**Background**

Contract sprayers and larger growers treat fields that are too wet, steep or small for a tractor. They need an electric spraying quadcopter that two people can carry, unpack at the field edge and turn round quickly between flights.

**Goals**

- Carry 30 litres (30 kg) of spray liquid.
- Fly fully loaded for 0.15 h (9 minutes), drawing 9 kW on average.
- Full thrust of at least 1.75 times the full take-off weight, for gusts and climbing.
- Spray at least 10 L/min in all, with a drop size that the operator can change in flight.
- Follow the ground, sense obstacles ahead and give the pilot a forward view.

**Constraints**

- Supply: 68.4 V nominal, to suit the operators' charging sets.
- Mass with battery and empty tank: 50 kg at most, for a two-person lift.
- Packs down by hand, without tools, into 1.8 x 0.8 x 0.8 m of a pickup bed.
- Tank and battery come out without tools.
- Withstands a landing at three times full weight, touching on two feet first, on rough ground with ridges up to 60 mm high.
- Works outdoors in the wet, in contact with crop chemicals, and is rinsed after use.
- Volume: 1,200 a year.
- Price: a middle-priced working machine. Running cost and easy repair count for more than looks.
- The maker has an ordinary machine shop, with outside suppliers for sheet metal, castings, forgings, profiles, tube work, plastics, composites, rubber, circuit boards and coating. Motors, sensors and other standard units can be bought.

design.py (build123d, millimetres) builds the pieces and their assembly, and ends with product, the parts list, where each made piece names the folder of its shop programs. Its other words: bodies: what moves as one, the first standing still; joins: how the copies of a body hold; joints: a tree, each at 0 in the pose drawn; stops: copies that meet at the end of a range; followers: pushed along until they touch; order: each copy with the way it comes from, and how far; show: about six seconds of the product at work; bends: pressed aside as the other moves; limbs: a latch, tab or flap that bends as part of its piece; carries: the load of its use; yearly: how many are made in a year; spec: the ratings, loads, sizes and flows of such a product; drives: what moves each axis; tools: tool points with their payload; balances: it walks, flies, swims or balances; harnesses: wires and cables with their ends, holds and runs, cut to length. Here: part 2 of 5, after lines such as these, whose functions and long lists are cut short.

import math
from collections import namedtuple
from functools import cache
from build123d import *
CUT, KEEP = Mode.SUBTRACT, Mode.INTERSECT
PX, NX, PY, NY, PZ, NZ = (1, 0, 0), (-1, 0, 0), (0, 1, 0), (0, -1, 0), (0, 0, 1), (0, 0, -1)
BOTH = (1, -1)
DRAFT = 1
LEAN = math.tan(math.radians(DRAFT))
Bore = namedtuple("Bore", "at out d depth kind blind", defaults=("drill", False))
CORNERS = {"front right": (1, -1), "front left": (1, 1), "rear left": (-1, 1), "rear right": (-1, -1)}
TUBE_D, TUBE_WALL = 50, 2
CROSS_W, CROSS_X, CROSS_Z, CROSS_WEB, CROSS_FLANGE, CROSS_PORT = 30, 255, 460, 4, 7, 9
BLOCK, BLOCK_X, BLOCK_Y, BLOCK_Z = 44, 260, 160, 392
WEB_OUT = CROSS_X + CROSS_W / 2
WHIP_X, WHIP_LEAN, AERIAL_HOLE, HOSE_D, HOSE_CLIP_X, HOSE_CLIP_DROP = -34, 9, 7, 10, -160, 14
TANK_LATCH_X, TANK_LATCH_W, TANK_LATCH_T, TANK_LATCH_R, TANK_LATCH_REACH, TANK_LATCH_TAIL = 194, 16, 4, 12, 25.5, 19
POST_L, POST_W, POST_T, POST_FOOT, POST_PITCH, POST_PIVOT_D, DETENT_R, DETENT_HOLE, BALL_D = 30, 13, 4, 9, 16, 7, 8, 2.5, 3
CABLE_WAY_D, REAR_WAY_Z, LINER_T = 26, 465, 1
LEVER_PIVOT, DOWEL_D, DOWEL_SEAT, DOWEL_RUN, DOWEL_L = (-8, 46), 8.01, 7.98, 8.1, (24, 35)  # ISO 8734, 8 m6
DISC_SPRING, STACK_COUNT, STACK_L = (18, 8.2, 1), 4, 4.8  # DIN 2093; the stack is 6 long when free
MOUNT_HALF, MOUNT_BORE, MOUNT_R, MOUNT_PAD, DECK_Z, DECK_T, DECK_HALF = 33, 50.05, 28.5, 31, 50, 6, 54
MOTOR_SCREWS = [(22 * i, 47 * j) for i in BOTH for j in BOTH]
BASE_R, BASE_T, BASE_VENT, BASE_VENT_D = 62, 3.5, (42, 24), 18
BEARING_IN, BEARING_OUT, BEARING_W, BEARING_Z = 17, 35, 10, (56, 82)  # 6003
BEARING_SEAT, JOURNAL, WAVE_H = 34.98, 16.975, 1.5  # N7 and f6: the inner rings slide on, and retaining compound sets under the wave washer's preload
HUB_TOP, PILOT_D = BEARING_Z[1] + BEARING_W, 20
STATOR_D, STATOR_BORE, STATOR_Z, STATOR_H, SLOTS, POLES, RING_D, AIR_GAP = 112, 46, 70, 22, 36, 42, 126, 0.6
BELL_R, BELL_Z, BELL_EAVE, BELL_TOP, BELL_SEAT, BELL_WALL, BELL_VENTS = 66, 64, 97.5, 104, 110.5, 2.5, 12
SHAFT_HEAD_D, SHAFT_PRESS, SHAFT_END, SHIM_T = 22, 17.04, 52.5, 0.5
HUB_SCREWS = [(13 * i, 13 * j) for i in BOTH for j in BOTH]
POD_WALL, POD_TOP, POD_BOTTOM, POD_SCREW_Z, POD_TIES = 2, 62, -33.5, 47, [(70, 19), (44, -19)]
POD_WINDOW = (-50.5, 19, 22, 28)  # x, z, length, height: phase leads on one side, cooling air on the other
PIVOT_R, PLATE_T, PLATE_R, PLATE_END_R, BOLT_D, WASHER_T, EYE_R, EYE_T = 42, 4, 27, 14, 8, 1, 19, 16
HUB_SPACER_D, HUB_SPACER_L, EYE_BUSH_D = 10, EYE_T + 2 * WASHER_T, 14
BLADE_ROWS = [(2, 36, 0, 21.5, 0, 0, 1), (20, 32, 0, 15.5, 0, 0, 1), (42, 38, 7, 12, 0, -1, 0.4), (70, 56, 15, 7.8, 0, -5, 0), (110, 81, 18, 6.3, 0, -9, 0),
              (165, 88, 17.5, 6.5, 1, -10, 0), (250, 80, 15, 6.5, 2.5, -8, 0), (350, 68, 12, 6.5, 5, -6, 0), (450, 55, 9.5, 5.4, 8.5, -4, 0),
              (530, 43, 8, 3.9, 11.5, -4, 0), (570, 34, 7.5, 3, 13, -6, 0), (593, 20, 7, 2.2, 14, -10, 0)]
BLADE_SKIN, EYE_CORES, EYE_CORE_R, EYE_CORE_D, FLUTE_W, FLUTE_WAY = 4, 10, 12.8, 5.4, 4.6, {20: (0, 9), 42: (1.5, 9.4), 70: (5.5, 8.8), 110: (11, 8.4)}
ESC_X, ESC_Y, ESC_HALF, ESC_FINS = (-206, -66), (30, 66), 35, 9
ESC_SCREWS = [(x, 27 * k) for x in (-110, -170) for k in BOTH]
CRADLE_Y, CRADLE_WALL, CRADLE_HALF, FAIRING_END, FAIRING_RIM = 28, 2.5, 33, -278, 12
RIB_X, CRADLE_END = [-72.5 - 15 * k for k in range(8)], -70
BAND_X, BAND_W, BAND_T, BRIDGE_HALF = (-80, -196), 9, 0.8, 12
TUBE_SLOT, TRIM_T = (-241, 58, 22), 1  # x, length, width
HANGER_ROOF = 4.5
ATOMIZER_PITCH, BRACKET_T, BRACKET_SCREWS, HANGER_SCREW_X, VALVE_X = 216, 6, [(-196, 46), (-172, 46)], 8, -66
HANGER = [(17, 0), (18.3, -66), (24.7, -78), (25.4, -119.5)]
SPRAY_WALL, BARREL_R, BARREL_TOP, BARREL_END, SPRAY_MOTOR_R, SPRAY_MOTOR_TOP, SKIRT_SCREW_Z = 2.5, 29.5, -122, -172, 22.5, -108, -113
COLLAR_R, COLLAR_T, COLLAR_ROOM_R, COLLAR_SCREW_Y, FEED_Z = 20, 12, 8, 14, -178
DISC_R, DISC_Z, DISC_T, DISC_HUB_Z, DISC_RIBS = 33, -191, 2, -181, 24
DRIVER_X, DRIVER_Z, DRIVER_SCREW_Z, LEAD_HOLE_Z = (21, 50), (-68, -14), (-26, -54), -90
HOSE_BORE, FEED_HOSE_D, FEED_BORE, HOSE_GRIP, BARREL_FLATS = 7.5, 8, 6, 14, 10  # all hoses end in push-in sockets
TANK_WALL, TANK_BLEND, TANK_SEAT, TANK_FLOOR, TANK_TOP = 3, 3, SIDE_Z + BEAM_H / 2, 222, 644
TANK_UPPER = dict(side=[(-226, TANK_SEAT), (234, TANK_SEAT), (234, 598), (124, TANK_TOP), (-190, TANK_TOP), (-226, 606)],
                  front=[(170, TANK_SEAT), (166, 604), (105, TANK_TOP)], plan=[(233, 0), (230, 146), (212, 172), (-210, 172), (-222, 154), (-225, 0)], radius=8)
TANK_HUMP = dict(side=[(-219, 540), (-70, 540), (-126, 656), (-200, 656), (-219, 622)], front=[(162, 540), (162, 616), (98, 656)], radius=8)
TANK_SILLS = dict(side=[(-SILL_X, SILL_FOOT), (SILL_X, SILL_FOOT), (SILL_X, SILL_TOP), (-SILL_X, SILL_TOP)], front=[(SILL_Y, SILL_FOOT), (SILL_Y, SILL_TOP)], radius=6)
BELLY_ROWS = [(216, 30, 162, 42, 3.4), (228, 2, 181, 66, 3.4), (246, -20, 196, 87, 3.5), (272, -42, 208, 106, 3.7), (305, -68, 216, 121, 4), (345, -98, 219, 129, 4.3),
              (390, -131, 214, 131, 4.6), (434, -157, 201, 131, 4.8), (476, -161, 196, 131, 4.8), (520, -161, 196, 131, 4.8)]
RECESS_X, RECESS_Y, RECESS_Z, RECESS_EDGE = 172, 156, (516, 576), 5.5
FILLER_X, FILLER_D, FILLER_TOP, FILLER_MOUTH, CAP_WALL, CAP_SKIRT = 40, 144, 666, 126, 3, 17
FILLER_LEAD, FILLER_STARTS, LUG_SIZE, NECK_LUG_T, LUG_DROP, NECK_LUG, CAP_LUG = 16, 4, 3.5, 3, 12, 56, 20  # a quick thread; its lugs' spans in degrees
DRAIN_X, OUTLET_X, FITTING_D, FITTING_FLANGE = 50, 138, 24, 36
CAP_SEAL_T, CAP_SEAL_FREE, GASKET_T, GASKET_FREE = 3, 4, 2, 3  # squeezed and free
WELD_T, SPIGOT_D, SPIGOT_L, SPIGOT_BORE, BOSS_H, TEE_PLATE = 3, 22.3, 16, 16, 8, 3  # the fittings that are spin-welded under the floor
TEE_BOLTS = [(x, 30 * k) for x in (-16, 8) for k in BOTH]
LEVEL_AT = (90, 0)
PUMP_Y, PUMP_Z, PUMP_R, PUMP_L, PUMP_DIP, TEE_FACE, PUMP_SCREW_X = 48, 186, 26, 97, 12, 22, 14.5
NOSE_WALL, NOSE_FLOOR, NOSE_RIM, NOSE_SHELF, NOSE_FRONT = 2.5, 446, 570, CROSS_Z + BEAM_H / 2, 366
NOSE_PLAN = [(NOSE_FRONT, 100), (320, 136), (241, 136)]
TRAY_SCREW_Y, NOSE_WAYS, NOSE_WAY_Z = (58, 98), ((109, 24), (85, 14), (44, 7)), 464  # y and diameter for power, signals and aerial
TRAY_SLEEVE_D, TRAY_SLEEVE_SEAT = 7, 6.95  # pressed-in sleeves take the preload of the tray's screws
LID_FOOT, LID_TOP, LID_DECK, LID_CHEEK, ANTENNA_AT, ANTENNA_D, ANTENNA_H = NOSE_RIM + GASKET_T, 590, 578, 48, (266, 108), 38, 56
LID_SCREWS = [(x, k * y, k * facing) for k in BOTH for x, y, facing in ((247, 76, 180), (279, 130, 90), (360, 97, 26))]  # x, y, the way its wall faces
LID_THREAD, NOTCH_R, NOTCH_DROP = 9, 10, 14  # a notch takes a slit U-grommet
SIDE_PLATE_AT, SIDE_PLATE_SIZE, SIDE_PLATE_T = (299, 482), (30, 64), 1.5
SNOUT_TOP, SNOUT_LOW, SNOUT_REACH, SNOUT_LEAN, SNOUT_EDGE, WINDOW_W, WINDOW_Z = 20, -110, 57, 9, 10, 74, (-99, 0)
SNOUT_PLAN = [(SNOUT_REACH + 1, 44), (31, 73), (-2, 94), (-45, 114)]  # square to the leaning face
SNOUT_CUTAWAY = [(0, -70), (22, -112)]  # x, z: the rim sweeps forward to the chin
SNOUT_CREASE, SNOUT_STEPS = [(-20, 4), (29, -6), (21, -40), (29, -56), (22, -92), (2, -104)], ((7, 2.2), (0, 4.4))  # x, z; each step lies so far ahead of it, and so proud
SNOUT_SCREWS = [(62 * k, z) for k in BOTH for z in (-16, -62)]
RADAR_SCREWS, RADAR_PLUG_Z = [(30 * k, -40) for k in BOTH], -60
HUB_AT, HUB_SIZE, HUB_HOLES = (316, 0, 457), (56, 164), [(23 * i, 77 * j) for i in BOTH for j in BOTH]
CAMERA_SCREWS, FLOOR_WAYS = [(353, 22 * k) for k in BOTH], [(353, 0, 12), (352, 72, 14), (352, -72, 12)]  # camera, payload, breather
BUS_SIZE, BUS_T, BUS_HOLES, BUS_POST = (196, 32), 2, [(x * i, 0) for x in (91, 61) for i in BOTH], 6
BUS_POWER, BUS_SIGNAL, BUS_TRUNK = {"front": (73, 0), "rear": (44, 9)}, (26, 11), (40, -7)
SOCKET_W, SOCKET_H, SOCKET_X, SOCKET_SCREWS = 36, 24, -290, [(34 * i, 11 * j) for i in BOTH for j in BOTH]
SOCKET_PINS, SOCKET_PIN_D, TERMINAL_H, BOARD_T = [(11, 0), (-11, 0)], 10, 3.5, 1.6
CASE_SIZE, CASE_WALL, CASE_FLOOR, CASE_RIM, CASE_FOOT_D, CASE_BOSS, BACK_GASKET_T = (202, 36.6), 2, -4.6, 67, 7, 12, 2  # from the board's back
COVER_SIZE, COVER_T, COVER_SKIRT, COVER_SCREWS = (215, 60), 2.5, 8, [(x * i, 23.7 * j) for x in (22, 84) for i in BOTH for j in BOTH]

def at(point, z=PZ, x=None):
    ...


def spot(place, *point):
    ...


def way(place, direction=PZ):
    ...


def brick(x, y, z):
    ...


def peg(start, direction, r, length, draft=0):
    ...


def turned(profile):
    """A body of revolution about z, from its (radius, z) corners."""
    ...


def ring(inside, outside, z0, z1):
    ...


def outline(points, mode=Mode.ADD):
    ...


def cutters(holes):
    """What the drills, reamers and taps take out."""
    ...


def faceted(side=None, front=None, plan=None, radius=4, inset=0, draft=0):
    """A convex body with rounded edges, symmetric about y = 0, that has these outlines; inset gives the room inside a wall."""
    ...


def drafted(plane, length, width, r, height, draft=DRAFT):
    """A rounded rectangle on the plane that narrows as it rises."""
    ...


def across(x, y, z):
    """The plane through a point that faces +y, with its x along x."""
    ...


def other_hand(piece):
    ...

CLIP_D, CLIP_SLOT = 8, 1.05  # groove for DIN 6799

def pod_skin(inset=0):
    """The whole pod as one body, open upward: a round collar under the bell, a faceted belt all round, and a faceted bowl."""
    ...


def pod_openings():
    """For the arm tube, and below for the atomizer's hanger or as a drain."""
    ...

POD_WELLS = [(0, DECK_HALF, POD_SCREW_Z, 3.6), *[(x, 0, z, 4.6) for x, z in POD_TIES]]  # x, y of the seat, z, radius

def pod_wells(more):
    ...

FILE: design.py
@cache
def make_left_pod_half():
    with BuildPart() as half:
        add(pod_skin())
        add(pod_skin(POD_WALL).cut(*pod_wells(POD_WALL)), mode=CUT)
        add(drafted(across(0, 0, POD_TOP - 60), 200, 120, 0, 100, 0.6), mode=KEEP)
        add(pod_wells(0) + pod_openings(), mode=CUT)
        add([peg((x, y - 1, z), PY, 1.7, 4) for x, y, z, _ in POD_WELLS], mode=CUT)
        add(drafted(across(POD_WINDOW[0], 10, POD_WINDOW[1]), *POD_WINDOW[2:], 8, 60, -2), mode=CUT)
    return half.part


def make_right_pod_half():
    return other_hand(make_left_pod_half())


def fairing(inset=0):
    """The hood over the leads between the tube and the speed controller."""
    x0, top = ESC_X[0], ESC_Y[1] - 2
    hood = faceted(side=[(x0 + 20, -10), (x0 + 20, top), (x0 - 12, top), (FAIRING_END + 2, 30), (FAIRING_END, -10)],
                   front=[(CRADLE_HALF + 1.5, -10), (CRADLE_HALF - 1, top + 1)], radius=6, inset=inset)
    with BuildPart() as body:
        add(Rot(-90, 0, 0) * hood)
        for k in BOTH:
            flank = Plane((x0 - 12, FAIRING_RIM, k * (CRADLE_HALF + 1)), z_dir=(-0.17, 0.06, k))
            split(bisect_by=flank.offset(-inset), keep=Keep.BOTTOM)
    return body.part


def hood_room():
    """The hood ends at the controller; its cheeks run on beside the plate."""
    x = ESC_X[0] - 0.3
    with BuildPart() as room:
        with BuildSketch():
            outline([(FAIRING_END - 5, FAIRING_RIM), (x + 4.1, FAIRING_RIM), (x + 5, CRADLE_Y), (x, CRADLE_Y), (x - 2.8, 80), (FAIRING_END - 5, 80)])
        extrude(amount=50, both=True)
    return room.part


def make_controller_cradle():
    back = CRADLE_Y - CRADLE_WALL
    with BuildPart() as cradle:
        add(fairing())
        add(fairing(CRADLE_WALL), mode=CUT)
        add(hood_room(), mode=KEEP)
        add(brick((ESC_X[0] - 0.3, CRADLE_END), (back, CRADLE_Y), CRADLE_HALF))
        for x in RIB_X + [BAND_X[1] + 8, BAND_X[1] - 8]:
            for y, half, t in ((back, CRADLE_HALF - 0.5, 2), (FAIRING_RIM, CRADLE_HALF - 5, 1.5)):
                with BuildSketch(across(x, y, 0)):
                    Rectangle(t, 2 * half)
            loft(ruled=True)
        add(peg((0, 0, 0), NX, TUBE_D / 2, 400), mode=CUT)
        add([peg((x, CRADLE_Y, z), PY, 4.5, ESC_Y[0] - CRADLE_Y, 5) for x, z in ESC_SCREWS])
        add([peg((x, back, z), PY, 2.25, 6, -DRAFT) for x, z in ESC_SCREWS], mode=CUT)
        add([brick((x - BAND_W / 2 - 0.5, x + BAND_W / 2 + 0.5), (20, 30), (k * BRIDGE_HALF, k * (BRIDGE_HALF + 5))) for x in BAND_X for k in BOTH], mode=CUT)
    return cradle.part


# ---- Motor and rotor

BASE_BOSS_TOP = DECK_Z + 10
BASE_HOLES = [Bore((x, y, DECK_Z), NZ, 5, BASE_BOSS_TOP - DECK_Z, "tap") for x, y in MOTOR_SCREWS]
BASE_LIP_R, BASE_TOP = 15.5, HUB_TOP + 2.5
BASE_BORE = [(BEARING_OUT / 2 + 0.5, DECK_Z), (BEARING_SEAT / 2, DECK_Z + 0.5), (BEARING_SEAT / 2, HUB_TOP), (BASE_LIP_R, HUB_TOP), (BASE_LIP_R, BASE_TOP)]
BASE_SEAT = [(STATOR_BORE / 2 - 0.55, BASE_TOP), (STATOR_BORE / 2 - 0.03, BASE_TOP - 0.5), (STATOR_BORE / 2 - 0.03, STATOR_Z), (25, STATOR_Z)]


def base_casting(bore, seat):
    """Flange, hub, ribs, bosses and vents, round the given bore and stator seat."""
    top = DECK_Z + BASE_T
    with BuildPart() as base:
        add(turned(bore + seat + [(25.5, top + 1.5), (27, top), (BASE_R - 0.2, top), (BASE_R, bore[0][1])]))
        for x, y in MOTOR_SCREWS:
            add(peg((x, y, top), PZ, 5.8, BASE_BOSS_TOP - top, 3))
            add(drafted(Plane((0.7 * x, 0.7 * y, top), (x, y, 0), PZ), 28, 3, 0, 5, 3))
        add([peg((i * BASE_VENT[0], j * BASE_VENT[1], DECK_Z - 1), PZ, BASE_VENT_D / 2, 6, -4) for i in BOTH for j in BOTH], mode=CUT)
        add([peg((0, k * BASE_R, DECK_Z - 1), PZ, 10, 6, -4) for k in BOTH], mode=CUT)  # room for the pod's screw wells
    return base.part


def make_motor_base():
    with BuildPart() as base:
        add(base_casting(BASE_BORE, BASE_SEAT))
        add(cutters(BASE_HOLES), mode=CUT)
    return base.part


RING_TOP = STATOR_Z + STATOR_H + 2
BELL_HOLES = [Bore((x, y, BELL_SEAT), PZ, 5, BELL_SEAT - BELL_TOP + BELL_WALL, "tap") for x, y in HUB_SCREWS]
BELL_SKIRT = [(BELL_R, BELL_Z), (RING_D / 2 + 0.55, BELL_Z), (RING_D / 2 + 0.05, BELL_Z + 0.5), (RING_D / 2 + 0.05, RING_TOP), (RING_D / 2 - 1.5, RING_TOP)]
BELL_NOSE = HUB_TOP + WAVE_H
BELL_HUB = [(11.2, BELL_NOSE), (BEARING_IN / 2, BELL_NOSE), (BEARING_IN / 2, BELL_SEAT - 0.5), (BEARING_IN / 2 + 0.5, BELL_SEAT), (13.5, BELL_SEAT)]


def bell_casting(skirt, hub):
    """Roof, vents, fan ribs and screw bosses, between the given skirt and hub."""
    under, seat, r = BELL_TOP - BELL_WALL, hub[-1][1], STATOR_BORE / 2 + 1
    flinger = [(r + 2.3, under), (r + 2, HUB_TOP + 1), (r + 0.3, HUB_TOP + 1), (r, under)]  # it laps the base's hub, and keeps rain off the upper bearing
    with BuildPart() as bell:
        add(turned(skirt + [(RING_D / 2 - 1.8, BELL_EAVE - 0.5), (BELL_R - 9, under), *flinger, (13.5, under), (12, under - 1.5)] + hub
                   + [(14, BELL_TOP), (BELL_R - 7.5, BELL_TOP), (BELL_R - 0.6, BELL_EAVE)]))
        add([peg((x, y, BELL_TOP), PZ, 5.8, seat - BELL_TOP, 3) for x, y in HUB_SCREWS])
        for k in range(BELL_VENTS):
            turn = Rot(0, 0, 360 / BELL_VENTS * k)
            add(turn * drafted(Plane((BELL_R - 10, 0, BELL_EAVE - 1)), 7, 18, 2, 10, -4), mode=CUT)
            add(turn * Rot(0, 0, 180 / BELL_VENTS) * drafted(Plane((39.5, 0, under + 0.5), PX, NZ), 29, 2.4, 0, 4.5, 4))
    return bell.part


def make_motor_bell():
    with BuildPart() as bell:
        add(bell_casting(BELL_SKIRT, BELL_HUB))
        add(cutters(BELL_HOLES), mode=CUT)
    return bell.part


SHAFT_TOP, SHAFT_GROOVE = BELL_SEAT + PLATE_T - 0.5, BEARING_Z[0] - SHIM_T
SHAFT_PROFILE = [(BEARING_IN / 2 - 0.5, SHAFT_END), (JOURNAL / 2, SHAFT_END + 0.5), (JOURNAL / 2, BELL_NOSE + 0.5), (SHAFT_PRESS / 2, BELL_NOSE + 1.5),
                 (SHAFT_PRESS / 2, BELL_SEAT), (SHAFT_HEAD_D / 2 - 0.05, BELL_SEAT), (SHAFT_HEAD_D / 2 - 0.05, SHAFT_TOP)]


def make_motor_shaft():
    with BuildPart() as shaft:
        add(turned([(0, SHAFT_END), *SHAFT_PROFILE, (0, SHAFT_TOP)]))
        add(ring(16.2, 20, SHAFT_GROOVE - 1, SHAFT_GROOVE + 0.1), mode=CUT)  # DIN 471, 17 x 1
    return shaft.part


SPACER_IN, SPACER_OUT, SPACER_L = 31, BEARING_OUT - 0.15, BEARING_Z[1] - BEARING_Z[0] - BEARING_W


def make_bearing_spacer():
    return ring(SPACER_IN, SPACER_OUT, 0, SPACER_L)


COVER_H, COVER_FLOOR, COVER_ROOM, COVER_DRAIN = BEARING_Z[0] - DECK_Z - 0.15, 1.5, 30, 4
COVER_PROFILE = [(PILOT_D / 2 - 0.55, -2.5), (PILOT_D / 2 - 0.05, -2), (PILOT_D / 2 - 0.05, 0), (BEARING_OUT / 2 - 0.05, 0), (BEARING_OUT / 2 - 0.05, COVER_H)]


def make_bearing_cover():
    """Shields and drains the hub under the circlip, and centres the motor on its mount."""
    return turned([(COVER_DRAIN / 2, -2.5), *COVER_PROFILE, (COVER_ROOM / 2, COVER_H), (COVER_ROOM / 2, COVER_FLOOR), (COVER_DRAIN / 2, COVER_FLOOR)])


PLATE_HOLES = [Bore((k * PIVOT_R, 0, PLATE_T), PZ, BOLT_D, PLATE_T, "ream") for k in BOTH]


def plate_outline():
    slope = (PLATE_R - PLATE_END_R) / PIVOT_R
    flank = [(r * slope + x, r * math.sqrt(1 - slope**2)) for x, r in ((0, PLATE_R), (PIVOT_R, PLATE_END_R))]
    with BuildSketch() as plate:
        Circle(PLATE_R)
        for k in BOTH:
            outline([(k * x, y) for x, y in flank] + [(k * x, -y) for x, y in flank[::-1]])
            with Locations((k * PIVOT_R, 0)):
                Circle(PLATE_END_R)
    return plate.sketch


def make_clamp_plate():
    with BuildPart() as plate:
        extrude(plate_outline(), PLATE_T)
        Hole(SHAFT_HEAD_D / 2 + 0.05)
        with Locations(*HUB_SCREWS):
            Hole(2.75)
        add(cutters(PLATE_HOLES), mode=CUT)
    return plate.part


def blade_point(row, s, side=0):
    """A point of a section, s from the leading edge (0) to the trailing edge (1): on its back (1), its face (-1) or its camber line."""
    x, chord, pitch, thick, rise, sweep_back, oval = row
    aerofoil, shank = 1.54 * math.sqrt(s * (1 - s)**3), math.sqrt(s * (1 - s))  # thickest at a quarter and at half of the chord
    half = (thick - 0.25) * ((1 - oval) * aerofoil + oval * shank) + 0.5 * s
    u, v = chord * (0.5 - s), min(pitch, 8) * 0.018 * chord * s * (1 - s) + side * half
    c, n = math.cos(math.radians(pitch)), math.sin(math.radians(pitch))
    return Vector(x, sweep_back + u * c - v * n, rise + u * n + v * c)


@cache
def blade_body():
    stations = [1, 0.87, 0.7, 0.52, 0.35, 0.2, 0.09, 0.023]
    with BuildPart() as blade:
        sections = []
        for row in BLADE_ROWS:
            points = [blade_point(row, s, 1) for s in stations] + [blade_point(row, 0)] + [blade_point(row, s, -1) for s in stations[::-1]]
            sections.append(Face(Wire([Edge.make_spline(points, parameters=list(range(len(points)))), Edge.make_line(points[-1], points[0])])))
        loft(sections)
        with BuildSketch(Plane.XZ):  # the eye has the shank's oval, so that one runs into the other without a step
            with BuildLine():
                rim = ThreePointArc((EYE_R - 6, -EYE_T / 2 - 0.5), (EYE_R, 0), (EYE_R - 6, EYE_T / 2 + 0.5))
                Polyline(rim @ 1, (0, (rim @ 1).Y), (0, (rim @ 0).Y), rim @ 0)
            make_face()
        revolve(axis=Axis.Z)
        add([brick(1.5 * EYE_R, 1.5 * EYE_R, (k * EYE_T / 2, k * EYE_T)) for k in BOTH], mode=CUT)
        split(bisect_by=Plane.YZ.offset(0.4 - EYE_R))  # the gate's land
    return blade.part


def blade_cores():
    """A ring of pockets under the upper washer, and three flutes that run out along the shank."""
    pockets = [Rot(0, 0, 360 / EYE_CORES * k) * peg((EYE_CORE_R, 0, BLADE_SKIN - EYE_T / 2), PZ, EYE_CORE_D / 2, EYE_T, -DRAFT) for k in range(EYE_CORES)]
    flutes = []
    for k in (-1, 0, 1):
        sections = []
        for row in (row for row in BLADE_ROWS if row[0] in FLUTE_WAY):
            x, y, first, last = row[0], FLUTE_WAY[row[0]][0] + k * FLUTE_WAY[row[0]][1], row[0] == min(FLUTE_WAY), row[0] == max(FLUTE_WAY)
            s = (blade_point(row, 0).Y - y) / (blade_point(row, 0).Y - blade_point(row, 1).Y)
            floor = blade_point(row, s, 1).Z + 1 if last else blade_point(row, s, -1).Z + BLADE_SKIN
            x -= first * (2.5 + 2.5 * abs(k))
            sections.append(Wire.make_polygon([(x - first * up * LEAN, y + j * (FLUTE_W / 2 + up * LEAN), floor + up) for j, up in ((1, 0), (1, EYE_T), (-1, EYE_T), (-1, 0))]))
        flutes.append(Solid.make_loft(sections, ruled=True))
    return pockets + flutes


@cache
def make_ccw_blade():
    """One shot round its bush."""
    with BuildPart() as blade:
        add(blade_body())
        add(blade_cores(), mode=CUT)
        Hole(EYE_BUSH_D / 2)
    return blade.part


def make_blade_bush():
    return ring(BOLT_D + 0.02, EYE_BUSH_D, -EYE_T / 2, EYE_T / 2)


def make_cw_blade():
    return other_hand(make_ccw_blade())


# ---- Atomizers

def hanger_r(z):
    (r0, z0), (r1, z1) = HANGER[2:]
    return r0 + (r1 - r0) * (z - z0) / (z1 - z0)


DRIVER_SEAT = Pos(DRIVER_X[0], 0, DRIVER_Z[0]) * Rot(0, -DRAFT, 0) * Pos(-DRIVER_X[0], 0, -DRIVER_Z[0])
HANGER_HOLES = ([Bore((0, k * (hanger_r(SKIRT_SCREW_Z) + 0.1), SKIRT_SCREW_Z), (0, k, 0), 3.4, 4) for k in BOTH]
                + [Bore(spot(DRIVER_SEAT, DRIVER_X[0], 0, z), way(DRIVER_SEAT, PX), 2.5, 8) for z in DRIVER_SCREW_Z]
                + [Bore((hanger_r(LEAD_HOLE_Z) + 0.2, 0, LEAD_HOLE_Z), PX, 9, 5)])


def hanger_moulding():
    inside = [(HANGER[3][0] - SPRAY_WALL + 0.05, BARREL_TOP)] + [(r - SPRAY_WALL, z - (1 if z else HANGER_ROOF)) for r, z in HANGER[2::-1]]
    with BuildPart() as hanger:
        add(turned([(0, 0), *HANGER, (BARREL_R - 0.1, HANGER[3][1]), (BARREL_R, BARREL_TOP), (0, BARREL_TOP)]))
        foot = DRIVER_Z[0] - 6  # the rib that the driver sits on
        add(drafted(Plane((DRIVER_X[0] - 5 + 6 * LEAN, 0, foot)), 10, 8, 0, DRIVER_Z[1] - foot))
        with PolarLocations(HANGER[0][0] + 1, 4, 45):  # ribs along the neck
            add(drafted(Plane.XY.offset(HANGER[2][1]), 8, 3, 0, -HANGER[2][1] - 6, 0.6))
        with PolarLocations(HANGER[2][0] - 0.5, 4, 45):  # and beads down the skirt
            add(peg((0, 0, BARREL_TOP + 1), PZ, 2.6, HANGER[2][1] - BARREL_TOP - 2, DRAFT))
        add(turned([(0, BARREL_TOP), *inside, (0, -HANGER_ROOF)]), mode=CUT)
        add([peg((k * HANGER_SCREW_X, 0, 0), NZ, 2.25, HANGER_ROOF, -DRAFT) for k in BOTH], mode=CUT)
    return hanger.part


def make_atomizer_hanger():
    with BuildPart() as hanger:
        add(hanger_moulding())
        add(cutters(HANGER_HOLES), mode=CUT)
    return hanger.part


def make_atomizer_barrel():
    low, floor = BARREL_R - (BARREL_TOP - BARREL_END) * LEAN, BARREL_END + SPRAY_WALL
    with BuildPart() as barrel:
        add(turned([(4, BARREL_END), (low - 3, BARREL_END), (low + 0.7, BARREL_END + 3.7), (BARREL_R + 0.7, BARREL_TOP), (BARREL_R - SPRAY_WALL, BARREL_TOP),
                    (low - SPRAY_WALL, floor + 1.5), (low - SPRAY_WALL - 1.5, floor), (4, floor)]))
        for z, r in ((BARREL_END, low), (BARREL_TOP, BARREL_R)):
            with BuildSketch(Plane.XY.offset(z)):
                RegularPolygon(r - 0.4, BARREL_FLATS, major_radius=False)
        loft(ruled=True, mode=KEEP)
        add([peg((0, k * COLLAR_SCREW_Y, BARREL_END), PZ, 1.7, 4) for k in BOTH], mode=CUT)
    return barrel.part


COLLAR_HOLES = [Bore((COLLAR_R, 0, FEED_Z), PX, 8, COLLAR_R - COLLAR_ROOM_R + 1.5, "tap")] + [Bore((0, k * COLLAR_SCREW_Y, BARREL_END), PZ, 3.4, COLLAR_T) for k in BOTH]
COLLAR_NECK_D, COLLAR_ROOF = 7, 2


def make_feed_collar():
    """Takes the liquid from the side and pours it round the shaft onto the middle of the disc."""
    with BuildPart() as collar:
        add(ring(COLLAR_NECK_D, 2 * COLLAR_R, BARREL_END - COLLAR_T, BARREL_END))
        add(peg((0, 0, BARREL_END - COLLAR_ROOF), NZ, COLLAR_ROOM_R, COLLAR_T), mode=CUT)
        add(cutters(COLLAR_HOLES), mode=CUT)
    return collar.part


def make_spray_disc():
    top = DISC_Z + DISC_T
    with BuildPart() as disc:
        add(turned([(0, DISC_Z), (DISC_R, DISC_Z), (DISC_R - 0.1, top), (6.5, top), (4.8, top + 1.5), (4.6, DISC_HUB_Z), (0, DISC_HUB_Z)]))
        with PolarLocations(0, DISC_RIBS):
            add(drafted(Plane((21.5, 0, top)), 21, 1.3, 0, 2, 3))
        with PolarLocations(DISC_R, DISC_RIBS, 180 / DISC_RIBS):
            add(peg((0, 0, DISC_Z), PZ, 1.5, DISC_T), mode=CUT)
        with BuildSketch(Plane.XY.offset(DISC_Z)):  # the shaft's flat drives it
            Circle(2.55)
            with Locations((3.1, 0)):
                Rectangle(2, 6, mode=CUT)
        extrude(amount=DISC_HUB_Z - DISC_Z, taper=-0.55, mode=CUT)
    return disc.part


BRACKET_CORNERS = [(-ATOMIZER_PITCH - 17, -12), (-ATOMIZER_PITCH + 17, -12), (-163, 36), (-163, 55), (-206, 55), (-ATOMIZER_PITCH - 17, 12)]
BRACKET_HOLES = [Bore((k * HANGER_SCREW_X - ATOMIZER_PITCH, 0, BRACKET_T / 2), PZ, 4, BRACKET_T, "tap") for k in BOTH]


def bracket_outline():
    with BuildSketch() as plate:
        outline(BRACKET_CORNERS)
        fillet(plate.vertices(), 7)
        with Locations(*BRACKET_SCREWS):
            Circle(2.25, mode=CUT)
    return plate.sketch


def make_atomizer_bracket():
    with BuildPart() as bracket:
        extrude(bracket_outline(), BRACKET_T / 2, both=True)
        add(cutters(BRACKET_HOLES), mode=CUT)
    return bracket.part


# ---- Tank

TANK_HOLES = ([Bore((x, 0, TANK_FLOOR), NZ, FITTING_D + 0.5, TANK_WALL + 1) for x in (DRAIN_X, OUTLET_X)]
              + [Bore((*LEVEL_AT, TANK_FLOOR), NZ, 10.5, TANK_WALL + 1), Bore((FILLER_X, 0, FILLER_TOP), PZ, FILLER_MOUTH, TANK_WALL + 1)])
CAP = Pos(FILLER_X, 0, FILLER_TOP + CAP_SEAL_T)
CAP_BORE_R = FILLER_D / 2 + LUG_SIZE + 0.5


def thread_lugs(inner, outer, z, span, thick=LUG_SIZE):
    """One short start of the filler's thread in each quarter; z is the middle of its underside."""
    rise = FILLER_LEAD * span / 360
    with BuildPart() as lug:
        with BuildLine():
            path = Helix(FILLER_LEAD, rise, inner, (0, 0, z - rise / 2))
        with BuildSketch(Plane.XZ), Locations((inner, z - rise / 2)):
            Rectangle(outer - inner, thick, align=Align.MIN)
        sweep(path=path, is_frenet=True)
    return [Rot(0, 0, 360 / FILLER_STARTS * k - span / 2) * lug.part for k in range(FILLER_STARTS)]


def belly(inset=0):
    """The funnel under the frame: one smooth skin, full at the front, on a flat floor."""
    sections = []
    for k, (z, *sizes, n) in enumerate(BELLY_ROWS):
        below, above = BELLY_ROWS[max(k - 1, 0)], BELLY_ROWS[min(k + 1, len(BELLY_ROWS) - 1)]
        back, front, half = (size + inward * inset * math.hypot(1, (b - a) / (above[0] - below[0])) for size, inward, a, b in zip(sizes, (1, -1, -1), below[1:], above[1:]))
        rays = [(math.cos(math.radians(turn)), math.sin(math.radians(turn))) for turn in range(0, 181, 10)]
        flank = [((back + front) / 2 + (front - back) / 2 * c * (abs(c)**n + s**n)**(-1 / n), half * s * (abs(c)**n + s**n)**(-1 / n)) for c, s in rays]
        step = half * math.radians(10)
        sections.append(Face(Wire([Edge.make_spline([(x, j * y, z) for x, y in flank[::j]], [(0, j * step, 0), (0, -j * step, 0)], parameters=list(range(len(flank))), scale=False) for j in BOTH])))
    with BuildPart() as body:
        loft(sections)
        split(bisect_by=Plane.XY.offset(TANK_FLOOR + inset))
    return body.part


@cache
def tank_skin(inset=0):
    with BuildPart() as skin:
        add(faceted(**TANK_UPPER, inset=inset))
        neck = peg((FILLER_X, 0, FILLER_TOP - inset), NZ, FILLER_D / 2 - inset, 50)
        for body in (faceted(**TANK_HUMP, inset=inset), faceted(**TANK_SILLS, inset=inset), belly(inset), neck.fillet(TANK_WALL + 1 - inset, neck.edges().group_by(Axis.Z)[-1])):
            add(body)
            fillet(skin.edges(Select.NEW), TANK_BLEND + inset)
        for i in BOTH:  # the corners are set back above the ledges that the latches hold
            for j in BOTH:
                floor = Plane((i * (RECESS_X + 50), j * (RECESS_Y + TANK_BLEND), sum(RECESS_Z) / 2), PX, (0, j, 0))
                room = drafted(floor, 100 - 2 * TANK_BLEND, RECESS_Z[1] - RECESS_Z[0] - 2 * TANK_BLEND, 0, 30, -DRAFT)
                add(offset(room, TANK_BLEND + inset, mode=Mode.PRIVATE), mode=CUT)
                fillet(skin.edges(Select.NEW), RECESS_EDGE - inset)
        if not inset:
            lugs = thread_lugs(FILLER_D / 2 - 1, FILLER_D / 2 + LUG_SIZE, -LUG_DROP, NECK_LUG, NECK_LUG_T)
            add([CAP * (lug & brick(32, 90, 20) if k % 2 else lug) for k, lug in enumerate(lugs)])  # their ends draw from the mould
            add([CAP * turn * brick((12, 16), (FILLER_D / 2 - 3, FILLER_D / 2 + 1.5), (-CAP_SKIRT + 1, 2 - LUG_DROP)) for turn in (Rot(), Rot(0, 0, 180))])  # stops for the cap
    return skin.part


def make_tank():
    with BuildPart() as tank:
        add(tank_skin())
        add(tank_skin(TANK_WALL), mode=CUT)
        add(cutters(TANK_HOLES), mode=CUT)
    return tank.part


def cap_windows():
    """The mould reaches the upper faces of the cap's lugs through its top, outside the seal."""
    with BuildPart() as window:
        with BuildSketch(Plane.XZ):
            outline([(FILLER_D / 2 + 0.55, -CAP_SKIRT), (CAP_BORE_R + 0.4, -CAP_SKIRT), (CAP_BORE_R + 0.8, CAP_WALL + 1), (FILLER_D / 2 - 0.7, CAP_WALL + 1)])
        revolve(axis=Axis.Z)
        add(drafted(Plane((CAP_BORE_R, 0, -CAP_SKIRT)), 30, 27, 0, 25, -3.5), mode=KEEP)
        split(bisect_by=Plane.XY.offset(-LUG_DROP - LUG_SIZE / 2))
    return [Rot(0, 0, 360 / FILLER_STARTS * k) * window.part for k in range(FILLER_STARTS)]

def make_filler_cap():
    """z = 0 is the face that presses the seal."""
    r, spigot = CAP_BORE_R + CAP_WALL, FILLER_MOUTH / 2 - 0.5
    with BuildPart() as cap:
        add(turned([(0, 0), (spigot - 2.2, 0), (spigot - 2, -6.5), (spigot - 0.6, -6.5), (spigot - 0.05, -4), (spigot, 0), (CAP_BORE_R, 0), (CAP_BORE_R + 0.3, -CAP_SKIRT),
                    (r + 0.3, -CAP_SKIRT), (r, CAP_WALL - 1), (r - 1, CAP_WALL), (0, CAP_WALL)]))
        with PolarLocations(r, 20, 9):
            add(peg((0, 0, -CAP_SKIRT), PZ, 2, CAP_SKIRT, 2))
        with PolarLocations(43, 6):
            add(drafted(Plane((0, 0, CAP_WALL)), 46, 2.4, 0, 7, 2))
        add(cap_windows(), mode=CUT)
        for k, lug in enumerate(thread_lugs(FILLER_D / 2 + 0.5, CAP_BORE_R + 1, -LUG_DROP - LUG_SIZE - 0.03, CAP_LUG)):
            add(lug & (brick(11.5, 90, 20) if k % 2 else brick(90, 11.5, 20)))
        Hole(6)  # for the vent valve
    return cap.part


TEE_TOP, TEE_SEAL_DEEP, TEE_BORE_R, TEE_BARREL_D = TANK_FLOOR - BOSS_H - PUMP_Z, 14, 8, SPIGOT_D + 0.2
TEE_HOLES = [Bore((x, y, TEE_TOP), PZ, 4.5, TEE_PLATE + 1) for x, y in TEE_BOLTS]


def tee_core():
    """The barrel as it is moulded."""
    return peg((0, 0, TEE_TOP), NZ, TEE_BARREL_D / 2 - 0.3, TEE_TOP, 0.6)


def tee_moulding():
    r, under = TEE_BARREL_D / 2 + 3.5, TEE_TOP - TEE_PLATE
    (x0, _), (x1, y) = min(TEE_BOLTS), max(TEE_BOLTS)
    with BuildPart() as tee:
        add(turned([(0, -2), (r, -2), (r, TEE_TOP), (0, TEE_TOP)]))
        for k in BOTH:
            add([peg((0, 0, 0), (0, k, 0), TEE_BORE_R + 3.8, TEE_FACE, 0.6), drafted(Plane((0, 0, 0), PX, (0, k, 0)), 2 * PUMP_SCREW_X + 8, 8, 3.5, TEE_FACE, 0.6)])
            for reach, more in ((0, 0.34), (y + 7, -0.08)):  # the plate that is bolted to the tank
                with BuildSketch(Plane.XZ.offset(-k * reach)):
                    outline([(x0 - 7 - more, TEE_TOP), (x0 - 7 - more, under - more), (x1 + 10 + more, under - more), (x1 + 10 + more, TEE_TOP)])
            loft(ruled=True)
        for k in BOTH:
            add(peg((0, 0, 0), (0, k, 0), TEE_BORE_R, TEE_FACE, -0.6), mode=CUT)
            add([peg((j * PUMP_SCREW_X, 0, 0), (0, k, 0), 1.2, TEE_FACE, -0.55) for j in BOTH], mode=CUT)
        add(tee_core(), mode=CUT)
    return tee.part


def make_outlet_tee():
    """The pumps' bracket: four screws hold it under the tank, on the outlet's O-ring. Origin: where its bores cross."""
    with BuildPart() as tee:
        add(tee_moulding())
        r = TEE_BARREL_D / 2
        add(turned([(0, TEE_TOP - TEE_SEAL_DEEP), (r, TEE_TOP - TEE_SEAL_DEEP), (r, TEE_TOP - 1), (r + 1, TEE_TOP), (0, TEE_TOP)]), mode=CUT)
        add(cutters(TEE_HOLES), mode=CUT)
    return tee.part


# ---- Nose

NOSE_FACE = Pos(NOSE_FRONT, 0, NOSE_RIM) * Rot(0, DRAFT, 0)  # the tray's front wall, which the snout and the radar sit on
NOSE_SIDES = [at((0, k * NOSE_PLAN[1][1], NOSE_RIM), (0, k, -LEAN), (-k, 0, 0)) for k in BOTH]  # its side walls: y up, z outward
NOSE_NOTCHES = [Pos(BLOCK_X, 0, 0) * wall * Pos(0, -NOTCH_DROP, -NOSE_WALL / 2) for wall in NOSE_SIDES[::-1]]  # for the leads of the front arms
TRAY_HOLES = ([Bore(spot(NOSE_FACE, 0, y, z), way(NOSE_FACE, PX), d, 4) for d, spots in ((2.6, SNOUT_SCREWS), (3.4, RADAR_SCREWS)) for y, z in spots]
              + [Bore(spot(NOSE_FACE, 0, 0, RADAR_PLUG_Z), way(NOSE_FACE, PX), 14, 4)]
              + [Bore((WEB_OUT, k * y, NOSE_WAY_Z), NX, d, 6) for k in BOTH for y, d in NOSE_WAYS])


def nose_plan(inset):
    with BuildSketch() as plan:
        outline(NOSE_PLAN + [(x, -y) for x, y in NOSE_PLAN[::-1]])
        if inset:
            offset(amount=-inset, kind=Kind.INTERSECTION)
        fillet(plan.vertices(), max(8 - inset, 2))
    return plan.sketch


def tray_skin(inset=0):
    with BuildPart() as skin:
        loft([Plane.XY.offset(z) * nose_plan(inset + (NOSE_RIM - z) * LEAN) for z in (NOSE_FLOOR + inset, NOSE_RIM)], ruled=True)
        with BuildSketch(Plane.XZ):  # the step over the crossbeam
            x = WEB_OUT + 0.5 + inset
            outline([(200, NOSE_SHELF + inset), (x, NOSE_SHELF + inset), (x + 60 * LEAN, NOSE_SHELF - 60), (200, NOSE_SHELF - 60)])
        extrude(amount=200, both=True, mode=CUT)
        r, high = 4.2 + inset, NOSE_RIM - NOSE_FLOOR - (0 if inset else LID_THREAD)
        for x, y, facing in LID_SCREWS:  # the wall steps in round each of the lid's screws, which so stay outside the sealed room
            add(Pos(x, y, NOSE_FLOOR) * Rot(0, 0, facing) * drafted(Plane((12 - r, 0, 0)), 24, 2 * r, r - 1.6, high, 0.6), mode=CUT)
    return skin.part


def notch(thick, more=0):
    """A U that is open to the rim, toward +y. Origin: the middle of the lead and of the wall."""
    r = NOTCH_R + more
    with BuildPart() as shape:
        with BuildSketch():
            Circle(r)
            outline([(r, 0), (r + 0.7, NOTCH_DROP), (-r - 0.7, NOTCH_DROP), (-r, 0)])
        extrude(amount=thick / 2, both=True)
    return shape.part


def notches(places, thick=6):
    return [place * (notch(thick) + brick(NOTCH_R + 0.7, (NOTCH_DROP, NOTCH_DROP + 1), thick / 2)) for place in places]


def tray_pins():
    return [peg((x, y, NOSE_RIM), NZ, 1.15, LID_THREAD) for x, y, _ in LID_SCREWS]


def tray_moulding():
    floor = NOSE_FLOOR + NOSE_WALL
    with BuildPart() as tray:
        add(tray_skin())
        add(tray_skin(NOSE_WALL), mode=CUT)
        add(notches(NOSE_NOTCHES) + tray_pins(), mode=CUT)
        for x, y in HUB_HOLES:
            add(peg((HUB_AT[0] + x, y, floor), PZ, 3.3, HUB_AT[2] - floor, DRAFT))
            add(peg((HUB_AT[0] + x, y, HUB_AT[2]), NZ, 1.15, HUB_AT[2] - floor), mode=CUT)
        add([peg((CROSS_X, k * y, NOSE_SHELF), PZ, TRAY_SLEEVE_SEAT / 2, NOSE_WALL) for k in BOTH for y in TRAY_SCREW_Y], mode=CUT)
        add([peg((x, y, NOSE_FLOOR), PZ, d / 2, NOSE_WALL) for x, y, d in FLOOR_WAYS + [(*p, 4.5) for p in CAMERA_SCREWS]], mode=CUT)
    return tray.part


def make_nose_tray():
    with BuildPart() as tray:
        add(tray_moulding())
        add(cutters(TRAY_HOLES), mode=CUT)
    return tray.part


def lid_skin(inset=0):
    with BuildPart() as skin:
        loft([Plane.XY.offset(z) * nose_plan(less) for z, less in ((LID_FOOT, 1.4 * inset), (LID_FOOT + 2.5 - inset / 4, 1.4 * inset + 3 * LEAN), (LID_DECK - inset, 2 + inset))], ruled=True)
        add(faceted(side=[(282, 560), (363, 560), (361, LID_TOP), (322, LID_TOP)], front=[(96, 560), (80, LID_TOP + 1)], inset=inset))
        split(bisect_by=Plane.XY.offset(LID_FOOT))
    return skin.part


def make_nose_lid():
    (x0, y0), (x1, y1), (back, _) = NOSE_PLAN
    with BuildPart() as lid:
        add(lid_skin())
        add(lid_skin(NOSE_WALL), mode=CUT)
        add(drafted(Plane((back + 7.5, 0, LID_DECK - 1), PY, NZ), 134, 1.8, 0, 15, 0.6))  # a lip inside the rear wall stiffens the lid between its screws
        for k in BOTH:  # a cheek laps each slanted wall
            wall = at(((x0 + x1) / 2, k * (y0 + y1) / 2, LID_FOOT), PZ, (x0 - x1, k * (y0 - y1), 0))
            add(wall * drafted(Plane((0, k * 0.5, 0)), 50, 5, 0, 2.2, 10))
            for z, x, long, thick in ((0, 0, 50, 2.6), (-LID_CHEEK, 22, 4, 1.5)):
                with BuildSketch(Plane(wall * Pos(x, k * 1.7, z))):
                    Rectangle(long, thick)
            loft(ruled=True)
        for x, y, _ in LID_SCREWS:  # each boss stops on the tray's rim, which sets the gasket's squeeze
            add([peg((x, y, LID_DECK - 1), NZ, 3.8, LID_DECK - 1 - LID_FOOT, DRAFT), peg((x, y, LID_FOOT), NZ, 2.7, GASKET_T, DRAFT)])
            add(peg((x, y, NOSE_RIM), PZ, 1.7, LID_DECK - NOSE_RIM, 0.6), mode=CUT)
        add([peg((ANTENNA_AT[0], k * ANTENNA_AT[1], LID_DECK), NZ, 5.25, NOSE_WALL) for k in BOTH], mode=CUT)
    return lid.part


def make_lid_gasket():
    with BuildPart() as gasket:
        with BuildSketch():
            add(nose_plan(0))
            add(nose_plan(5), mode=CUT)
            with Locations(*[screw[:2] for screw in LID_SCREWS]):
                Circle(5.9)
                Circle(2.8, mode=CUT)
        extrude(amount=GASKET_FREE)
    return gasket.part


def make_nose_side_plate():
    with BuildPart() as plate:
        with BuildSketch():
            RectangleRounded(*SIDE_PLATE_SIZE, 3)
        extrude(amount=SIDE_PLATE_T)
    return plate.part


def snout_body(inset):
    """Swept flanks that round into a narrow, leaning face under a brow."""
    side = [(-25, SNOUT_LOW - 2), (80, SNOUT_LOW + 1), (80, SNOUT_TOP - 2), (-25, SNOUT_TOP + 1)]
    (x0, z0), (x1, z1), (x2, z2), (x3, z3) = (spot(Rot(0, -SNOUT_LEAN, 0), x, 0, z)[::2] for x, z in side)
    face = [(SNOUT_REACH, za + (zb - za) * (SNOUT_REACH - xa) / (xb - xa)) for xa, za, xb, zb in ((x0, z0, x1, z1), (x3, z3, x2, z2))]
    return Rot(0, SNOUT_LEAN, 0) * faceted(side=[(x0, z0), *face, (x3, z3)], front=[(125, -140), (125, -24), (58, 34)], plan=SNOUT_PLAN, radius=SNOUT_EDGE, inset=inset)


@cache
def snout_skin(inset=0):
    """Origin: the middle of the tray's front rim. Each cheek stands proud in two steps, behind a kinked crease."""
    cheeks = []
    for ahead, proud in SNOUT_STEPS:
        with BuildPart() as cheek:
            with BuildSketch(Plane.XZ):
                outline([(x + ahead, z + ahead * (z - sum(WINDOW_Z) / 2) / 100) for x, z in SNOUT_CREASE] + [(-20, SNOUT_CREASE[-1][1])])
                if inset:
                    offset(amount=-inset, kind=Kind.INTERSECTION)
            extrude(amount=130, both=True)
            add(snout_body(inset - proud), mode=KEEP)
        cheeks.append(cheek.part)
    with BuildPart() as skin:
        for body in (snout_body(inset), *cheeks):
            add(body)
    return skin.part


def behind_snout():
    (x0, z0), (x1, z1) = SNOUT_CUTAWAY
    with BuildPart() as room:
        with BuildSketch(Plane.XZ):
            outline([(x0, 80), (x0, z0), (x1, z1 + 6), (x1, -180), (-80, -180), (-80, 80)])
        extrude(amount=160, both=True)
    return room.part


def snout_window():
    return drafted(Plane((30, 0, sum(WINDOW_Z) / 2), PY, PX), WINDOW_W, WINDOW_Z[1] - WINDOW_Z[0], 5, 50, -DRAFT)


def make_snout():
    with BuildPart() as snout:
        add(snout_skin())
        add(snout_skin(NOSE_WALL).cut(*[peg((0, y, z), PX, 2.4, 70, -0.6) for y, z in SNOUT_SCREWS]), mode=CUT)
        add(behind_snout(), mode=CUT)
        add([peg((0, y, z), PX, 0.9, 10, 0.6) for y, z in SNOUT_SCREWS], mode=CUT)
        add(snout_window(), mode=CUT)
    return snout.part


# ---- Boards

def bare_board(size, thickness, holes, pins=()):
    with BuildPart() as board:
        with BuildSketch():
            Rectangle(*size)
            with Locations(*holes):
                Circle(1.6, mode=CUT)
            for pin in pins:
                with Locations(pin):
                    Circle(SOCKET_PIN_D / 2, mode=CUT)
        extrude(amount=thickness)
    return board.part


def make_bus_board():
    return bare_board(BUS_SIZE, BUS_T, BUS_HOLES, SOCKET_PINS)


def make_hub_board():
    return bare_board(HUB_SIZE, BOARD_T, HUB_HOLES)


def case_wall(x, facing):
    """The middle of a notch in the case's lower wall (facing 0) or in one of its ends (1, -1)."""
    z = CASE_RIM - NOTCH_DROP
    end, side = (size / 2 - CASE_WALL / 2 + (z - CASE_FLOOR) * LEAN for size in CASE_SIZE)
    return at((facing * end, 0, z), (facing, 0, -LEAN), (0, facing, 0)) if facing else at((x, -side, z), (0, -1, -LEAN), PX)


CASE_NOTCHES = [case_wall(side * BUS_POWER["rear"][0], side * (ahead > 0)) for ahead, side in CORNERS.values()] + [case_wall(0, 0)]  # four arms and the trunk


def case_skin(inset=0):
    return drafted(Plane.XY.offset(CASE_FLOOR + inset), *(size - 2 * inset for size in CASE_SIZE), 3.5 - inset, CASE_RIM - CASE_FLOOR - inset, -DRAFT)


def case_pins():
    return [peg((x, y, CASE_RIM), NZ, 1.25, CASE_BOSS, 0.6) for x, y in COVER_SCREWS]


def make_bus_case():
    """A tub in the rear crossbeam's channel. Its feet stand on the web, through the gasket behind it."""
    floor = CASE_FLOOR + CASE_WALL
    with BuildPart() as case:
        add(case_skin())
        add([drafted(Plane((x, y - math.copysign(3, y), CASE_RIM), PX, NZ), 6.6, 12.6, 3, CASE_BOSS) for x, y in COVER_SCREWS])
        add(case_skin(CASE_WALL), mode=CUT)
        for x, y in BUS_HOLES:
            add([peg((x, y, floor), PZ, CASE_FOOT_D / 2, -floor, DRAFT), peg((x, y, CASE_FLOOR), NZ, CASE_FOOT_D / 2, BUS_POST + CASE_FLOOR, DRAFT)])
            add(peg((x, y, 0), NZ, 1.7, BUS_POST), mode=CUT)
        add(brick(SOCKET_W / 2 + 0.3, SOCKET_H / 2 + 0.3, (CASE_FLOOR, floor)), mode=CUT)
        add(notches(CASE_NOTCHES) + case_pins(), mode=CUT)
    return case.part


def make_bus_cover():
    """z = 0 is the face that carries the gasket."""
    with BuildPart() as cover:
        add(drafted(Plane.XY.offset(-COVER_SKIRT), *COVER_SIZE, 6, COVER_SKIRT + COVER_T))
        fillet(cover.edges().group_by(Axis.Z)[-1], 1.5)
        add(drafted(Plane.XY.offset(-COVER_SKIRT), *(size - 2 * CASE_WALL for size in COVER_SIZE), 6 - CASE_WALL, COVER_SKIRT), mode=CUT)
        for x, y in COVER_SCREWS:
            add(peg((x, y, 0), NZ, 2.8, GASKET_T, DRAFT))
            add(peg((x, y, -GASKET_T), PZ, 1.65, GASKET_T + COVER_T), mode=CUT)
    return cover.part


def make_cover_gasket():
    with BuildPart() as gasket:
        with BuildSketch():
            RectangleRounded(*(size + 5 for size in CASE_SIZE), 5)
            RectangleRounded(*(size - 6 for size in CASE_SIZE), 2, mode=CUT)
        extrude(amount=GASKET_FREE)
    return gasket.part


def make_case_gasket():
    """Between the web and the case; it hugs the battery socket."""
    with BuildPart() as gasket:
        with BuildSketch():
            RectangleRounded(*(size - 1 for size in CASE_SIZE), 3)
            Rectangle(SOCKET_W - 0.4, SOCKET_H - 0.4, mode=CUT)
            with Locations(*BUS_HOLES):
                Circle(CASE_FOOT_D / 2, mode=CUT)
            with Locations(*SOCKET_SCREWS):
                Circle(2, mode=CUT)
        extrude(amount=BACK_GASKET_T)
    return gasket.part


# ---- Standard parts

CAP_HEADS, BUTTON_HEADS = {3: (5.5, 2.5), 4: (7, 3), 5: (8.5, 4)}, {3: (5.7, 2), 4: (7.6, 2.5), 5: (9.5, 3)}  # across, key
NUTS = {3: (5.5, 2.4, 4), 4: (7, 3.2, 5), 5: (8, 4.7, 6.2), 6: (10, 5.2, 7)}  # across flats, height of the hexagon and over the insert


def hexagon(flats, z0, z1):
    with BuildPart() as prism:
        with BuildSketch(Plane.XY.offset(z0)):
            RegularPolygon(flats / 2, 6, major_radius=False)
        extrude(amount=z1 - z0)
    return prism.part


@cache
def make_screw(name):
    standard, size = name.split()
    d, length = (float(v) for v in size.lstrip("M").split("x"))
    if standard == "TAPPING":
        r, high, key, tip = 0.95 * d, 0.83 * d, 0.6 * d, [(0.1 * d, -length), (d / 2, 0.8 * d - length)]
        head = [(r, 0.58 * high), (0.66 * r, high)]
    else:
        wide, key = (CAP_HEADS if standard == "ISO4762" else BUTTON_HEADS)[d]
        r, high, tip = wide / 2, d if standard == "ISO4762" else 0.55 * d, [(0.38 * d, -length), (d / 2, 0.12 * d - length)]
        head = [(r, 0.9 * high), (0.9 * r, high)] if standard == "ISO4762" else [(r, 0.15 * high), (0.9 * r, 0.4 * high), (0.45 * r, high)]
    with BuildPart() as screw:
        add(turned([(0, -length), *tip, (d / 2, 0), (r, 0), *head, (0, high)]))
        add(hexagon(key, 0.45 * high, high), mode=CUT)
    return screw.part


def make_lock_nut(d, flange=0):
    flats, high, top = NUTS[d]
    with BuildPart() as nut:
        add([hexagon(flats, 0, high), peg((0, 0, high), PZ, 0.47 * flats, top - high, 15)])
        if flange:
            add(peg((0, 0, 0), PZ, flange / 2, 1.1))
        Hole(d / 2)
    return nut.part


BOLT_SHOULDER = 25  # ISO 7379; it ends inside the upper plate, so the lock nut sets the blade's friction


def make_blade_bolt():
    with BuildPart() as bolt:
        r, top = BOLT_D / 2 - 0.01, BOLT_SHOULDER + 5.5
        add(turned([(0, -11), (3, -11), (3, 0), (r, 0), (r, BOLT_SHOULDER), (6.5, BOLT_SHOULDER), (6.5, top), (0, top)]))
        add(hexagon(4, top - 3.3, top), mode=CUT)
    return bolt.part


def make_panel_nut():
    with BuildPart() as nut:
        add(hexagon(14, 0, 4))
        Hole(5)
    return nut.part


def make_terminal():
    """Soldered into the board. Its flange lies on the stud's collar and its barrel stands above the board, so the nut clamps only metal."""
    r = SOCKET_PIN_D / 2 - 0.05
    return turned([(2.65, -1), (6.5, -1), (6.5, 0), (r, 0), (r, TERMINAL_H), (2.65, TERMINAL_H)])


SPRING_WASHER_T = 1.2


def make_spring_washer():
    """DIN 6796 for M5, pressed flat by its nut."""
    return ring(5.3, 11, 0, SPRING_WASHER_T)


def make_terminal_nut():
    with BuildPart() as nut:
        add(hexagon(NUTS[5][0], 0, NUTS[5][1]))
        Hole(2.5)
    return nut.part


def make_wave_washer():
    t = 0.3
    with BuildPart() as washer:
        with BuildSketch(Plane.XZ):
            wave = [(-12, -0.1), (-9, -0.1), (-2, WAVE_H - t + 0.1), (2, WAVE_H - t + 0.1), (9, -0.1), (12, -0.1)]
            outline(wave + [(x, z + t) for x, z in wave[::-1]])
        extrude(amount=12, both=True)
        add(ring(BEARING_IN + 0.3, 22.3, -1, WAVE_H + 1), mode=KEEP)
    return washer.part


def make_tank_latch_pivot():
    """DIN 923."""
    neck = TANK_LATCH_T + 0.15
    with BuildPart() as screw:
        add(turned([(0, -7), (2.5, -7), (2.5, 0), (POST_PIVOT_D / 2, 0), (POST_PIVOT_D / 2, neck), (5.5, neck), (5.5, neck + 2.7), (0, neck + 2.7)]))
        add(brick(6, 0.6, (neck + 1.4, neck + 3)), mode=CUT)
    return screw.part


BALL_Z = -math.sqrt(BALL_D**2 - DETENT_HOLE**2) / 2


def make_detent_body():
    return turned([(0, -5), (1.8, -5), (2.015, -4.5), (2.015, 0), (BALL_D / 2 + 0.03, 0), (BALL_D / 2 + 0.03, -BALL_D - 0.1), (0, -BALL_D - 0.1)])


def make_detent_ball():
    with BuildPart() as ball:
        Sphere(BALL_D / 2)
    return ball.part


def make_o_ring():
    with BuildPart() as seal:
        Torus(10.4, 1)
    return seal.part


def make_circlip(groove, wide):
    """DIN 471, 1 mm thick."""
    with BuildPart() as clip:
        with BuildSketch():
            Circle(groove / 2 + wide)
            with Locations((0, -groove / 2 - 1.2)):
                RectangleRounded(9, 4, 1)
            Circle(groove / 2, mode=CUT)
            Rectangle(2.5, groove, align=(Align.CENTER, Align.MAX), mode=CUT)
        extrude(amount=1)
    return clip.part


def make_e_clip(groove=CLIP_D, thick=1):
    with BuildPart() as clip:
        add(ring(groove, 2 * groove, 0, thick))
        add(brick(groove / 2 - 0.75 * thick, (-groove, 0), 2), mode=CUT)
    return clip.part


def make_dowel(length):
    with BuildPart() as dowel:
        Cylinder(DOWEL_D / 2, length)
        chamfer(dowel.edges().filter_by(GeomType.CIRCLE), 0.4)
    return dowel.part


def make_spring_stack():
    """Disc springs in series, as they sit with the latch shut."""
    outside, inside, t = DISC_SPRING
    step, rim, bore = STACK_L / STACK_COUNT, outside / 2, inside / 2
    disc = turned([(rim, 0), (rim, t), (bore + 0.5, step), (bore, step), (bore, step - t), (rim - 0.5, 0)])
    with BuildPart() as stack:
        add([Pos(0, 0, (k + 1) * step) * Rot(180, 0, 0) * disc if k % 2 else Pos(0, 0, k * step) * disc for k in range(STACK_COUNT)])
    return stack.part


HOSE_CLIP_EYE = (0, HOSE_D / 2 + 5, -HOSE_CLIP_DROP)


def make_hose_clip():
    """Origin under its screw."""
    with BuildPart() as clip:
        start = Vector(HOSE_CLIP_EYE) - (5, 0, 0)
        add([brick(5, (0, 4), (-HOSE_CLIP_DROP - 2, 5)), peg(start, PX, HOSE_D / 2 + 2, 10)])
        add([peg(start, PX, HOSE_D / 2, 10), peg((0, 0, 0), PY, 2.25, 4)], mode=CUT)
    return clip.part


def make_grommet(bore, hole, groove):
    r, flange = hole / 2, hole / 2 + 1.5
    return turned([(bore / 2, -2), (r, -2), (flange, -0.6), (flange, 0), (r, 0), (r, groove), (flange, groove), (flange, groove + 2), (bore / 2, groove + 2)])


def make_lead_seal(bore, groove):
    """A U-grommet, slit from its flat side; the lid's gasket presses it into its notch."""
    with BuildPart() as seal:
        add([notch(groove)] + [Pos(0, 0, k * (groove + 1.5) / 2) * notch(1.5, 1.5) for k in BOTH])
        Hole(bore / 2)
    return seal.part


def make_liner(d, length):
    """Lines a cable way; its mouths are rounded."""
    with BuildPart() as liner:
        add(ring(d - 2 * LINER_T, d, 0, length))
        fillet(liner.edges().filter_by(GeomType.CIRCLE).sort_by(SortBy.RADIUS)[:2], 0.8 * LINER_T)
    return liner.part


def make_slot_grommet():
    """Covers the edge of the slot in the arm tube."""
    x, long, wide = TUBE_SLOT
    bore = TUBE_D - 2 * TUBE_WALL
    with BuildPart() as grommet:
        for inside, outside, lap in ((bore - 2 * TRIM_T, bore, 3), (bore, TUBE_D, 0), (TUBE_D, TUBE_D + 2 * TRIM_T, 3)):
            patch = drafted(across(x, 0, 0), long + lap, wide + lap, (wide + lap) / 2 - 0.01, TUBE_D, 0)
            add(patch & Rot(0, 90, 0) * ring(inside, outside, x - long, x + long))
        with BuildSketch(across(x, 0, 0)):
            SlotOverall(long - 2 * TRIM_T, wide - 2 * TRIM_T)
        extrude(amount=TUBE_D, mode=CUT)
    return grommet.part


def make_band_clamp():
    """Round the tube and the cradle's bridge."""
    r = TUBE_D / 2
    touch = math.atan2(BRIDGE_HALF, CRADLE_Y) + math.acos(r / math.hypot(BRIDGE_HALF, CRADLE_Y))
    y, z = r * math.cos(touch), r * math.sin(touch)
    with BuildPart() as band:
        with BuildSketch(Plane.YZ):
            with BuildLine():
                Polyline((y, -z), (CRADLE_Y, -BRIDGE_HALF), (CRADLE_Y, BRIDGE_HALF), (y, z))
                ThreePointArc((y, z), (-r, 0), (y, -z))
            held = make_face()
            offset(amount=BAND_T)
            add(held, mode=CUT)
        extrude(amount=BAND_W / 2, both=True)
    return band.part


# ---- Bought units

def make_stator():
    with BuildPart() as stator:
        with BuildSketch(Plane.XY.offset(STATOR_Z)):
            Circle(STATOR_D / 2)
            Circle(STATOR_BORE / 2, mode=CUT)
            with PolarLocations(STATOR_D / 2 - 7, SLOTS):
                Rectangle(16, 1.6, mode=CUT)
            with PolarLocations(31.5, 8):
                Circle(5, mode=CUT)
        extrude(amount=STATOR_H)
        with PolarLocations(STATOR_D / 2 - 8.5, SLOTS, 180 / SLOTS):  # the coils
            add(brick(6, 2.7, (STATOR_Z - 4, STATOR_Z + STATOR_H + 4)))
        add(peg((-math.hypot(*BASE_VENT), 0, STATOR_Z), NZ, 6.5, STATOR_Z - DECK_Z))  # the boot that takes the leads through the base
    return stator.part


def make_magnet_ring():
    face = STATOR_D / 2 + AIR_GAP
    with BuildPart() as rotor:
        add(ring(2 * face + 6, RING_D, STATOR_Z - 2, RING_TOP))
        with PolarLocations(face, POLES):
            add(brick((0, 3.5), 3.5, (STATOR_Z, STATOR_Z + STATOR_H)))
    return rotor.part


ESC_HOLES = [Bore((x, ESC_Y[0], z), NY, 4, 8, "tap") for x, z in ESC_SCREWS] + [Bore((x, y, k * ESC_HALF), (0, 0, k), 4, 8, "tap") for x, y in BRACKET_SCREWS for k in BOTH]
LAMP_X = (-202, -188)


def make_speed_controller():
    with BuildPart() as case:
        add(brick(ESC_X, (ESC_Y[0], ESC_Y[1] - 4), ESC_HALF))
        fillet(case.edges().filter_by(Axis.X), 4)
        add(drafted(across(-154, ESC_Y[1] - 4, 0), 34, 2 * ESC_HALF - 8, 3, 6, 20))
        add([brick((ESC_X[1] - 8 * k - 2.5, ESC_X[1] - 8 * k), (ESC_Y[1] - 8, ESC_Y[1] + 6), ESC_HALF - 1) for k in range(ESC_FINS)])
        add([brick((ESC_X[1], ESC_X[1] + 8), (ESC_Y[1] - 8, ESC_Y[1] - 4), ESC_HALF - 2), brick((ESC_X[1] + 5.5, ESC_X[1] + 8), (ESC_Y[1] - 8, ESC_Y[1] + 6), ESC_HALF - 1)])
        add(cutters(ESC_HOLES), mode=CUT)
    return case.part


def make_position_lamp():
    return drafted(across(sum(LAMP_X) / 2, ESC_Y[1] - 4, 0), LAMP_X[1] - LAMP_X[0], 50, 3, 5, 15)
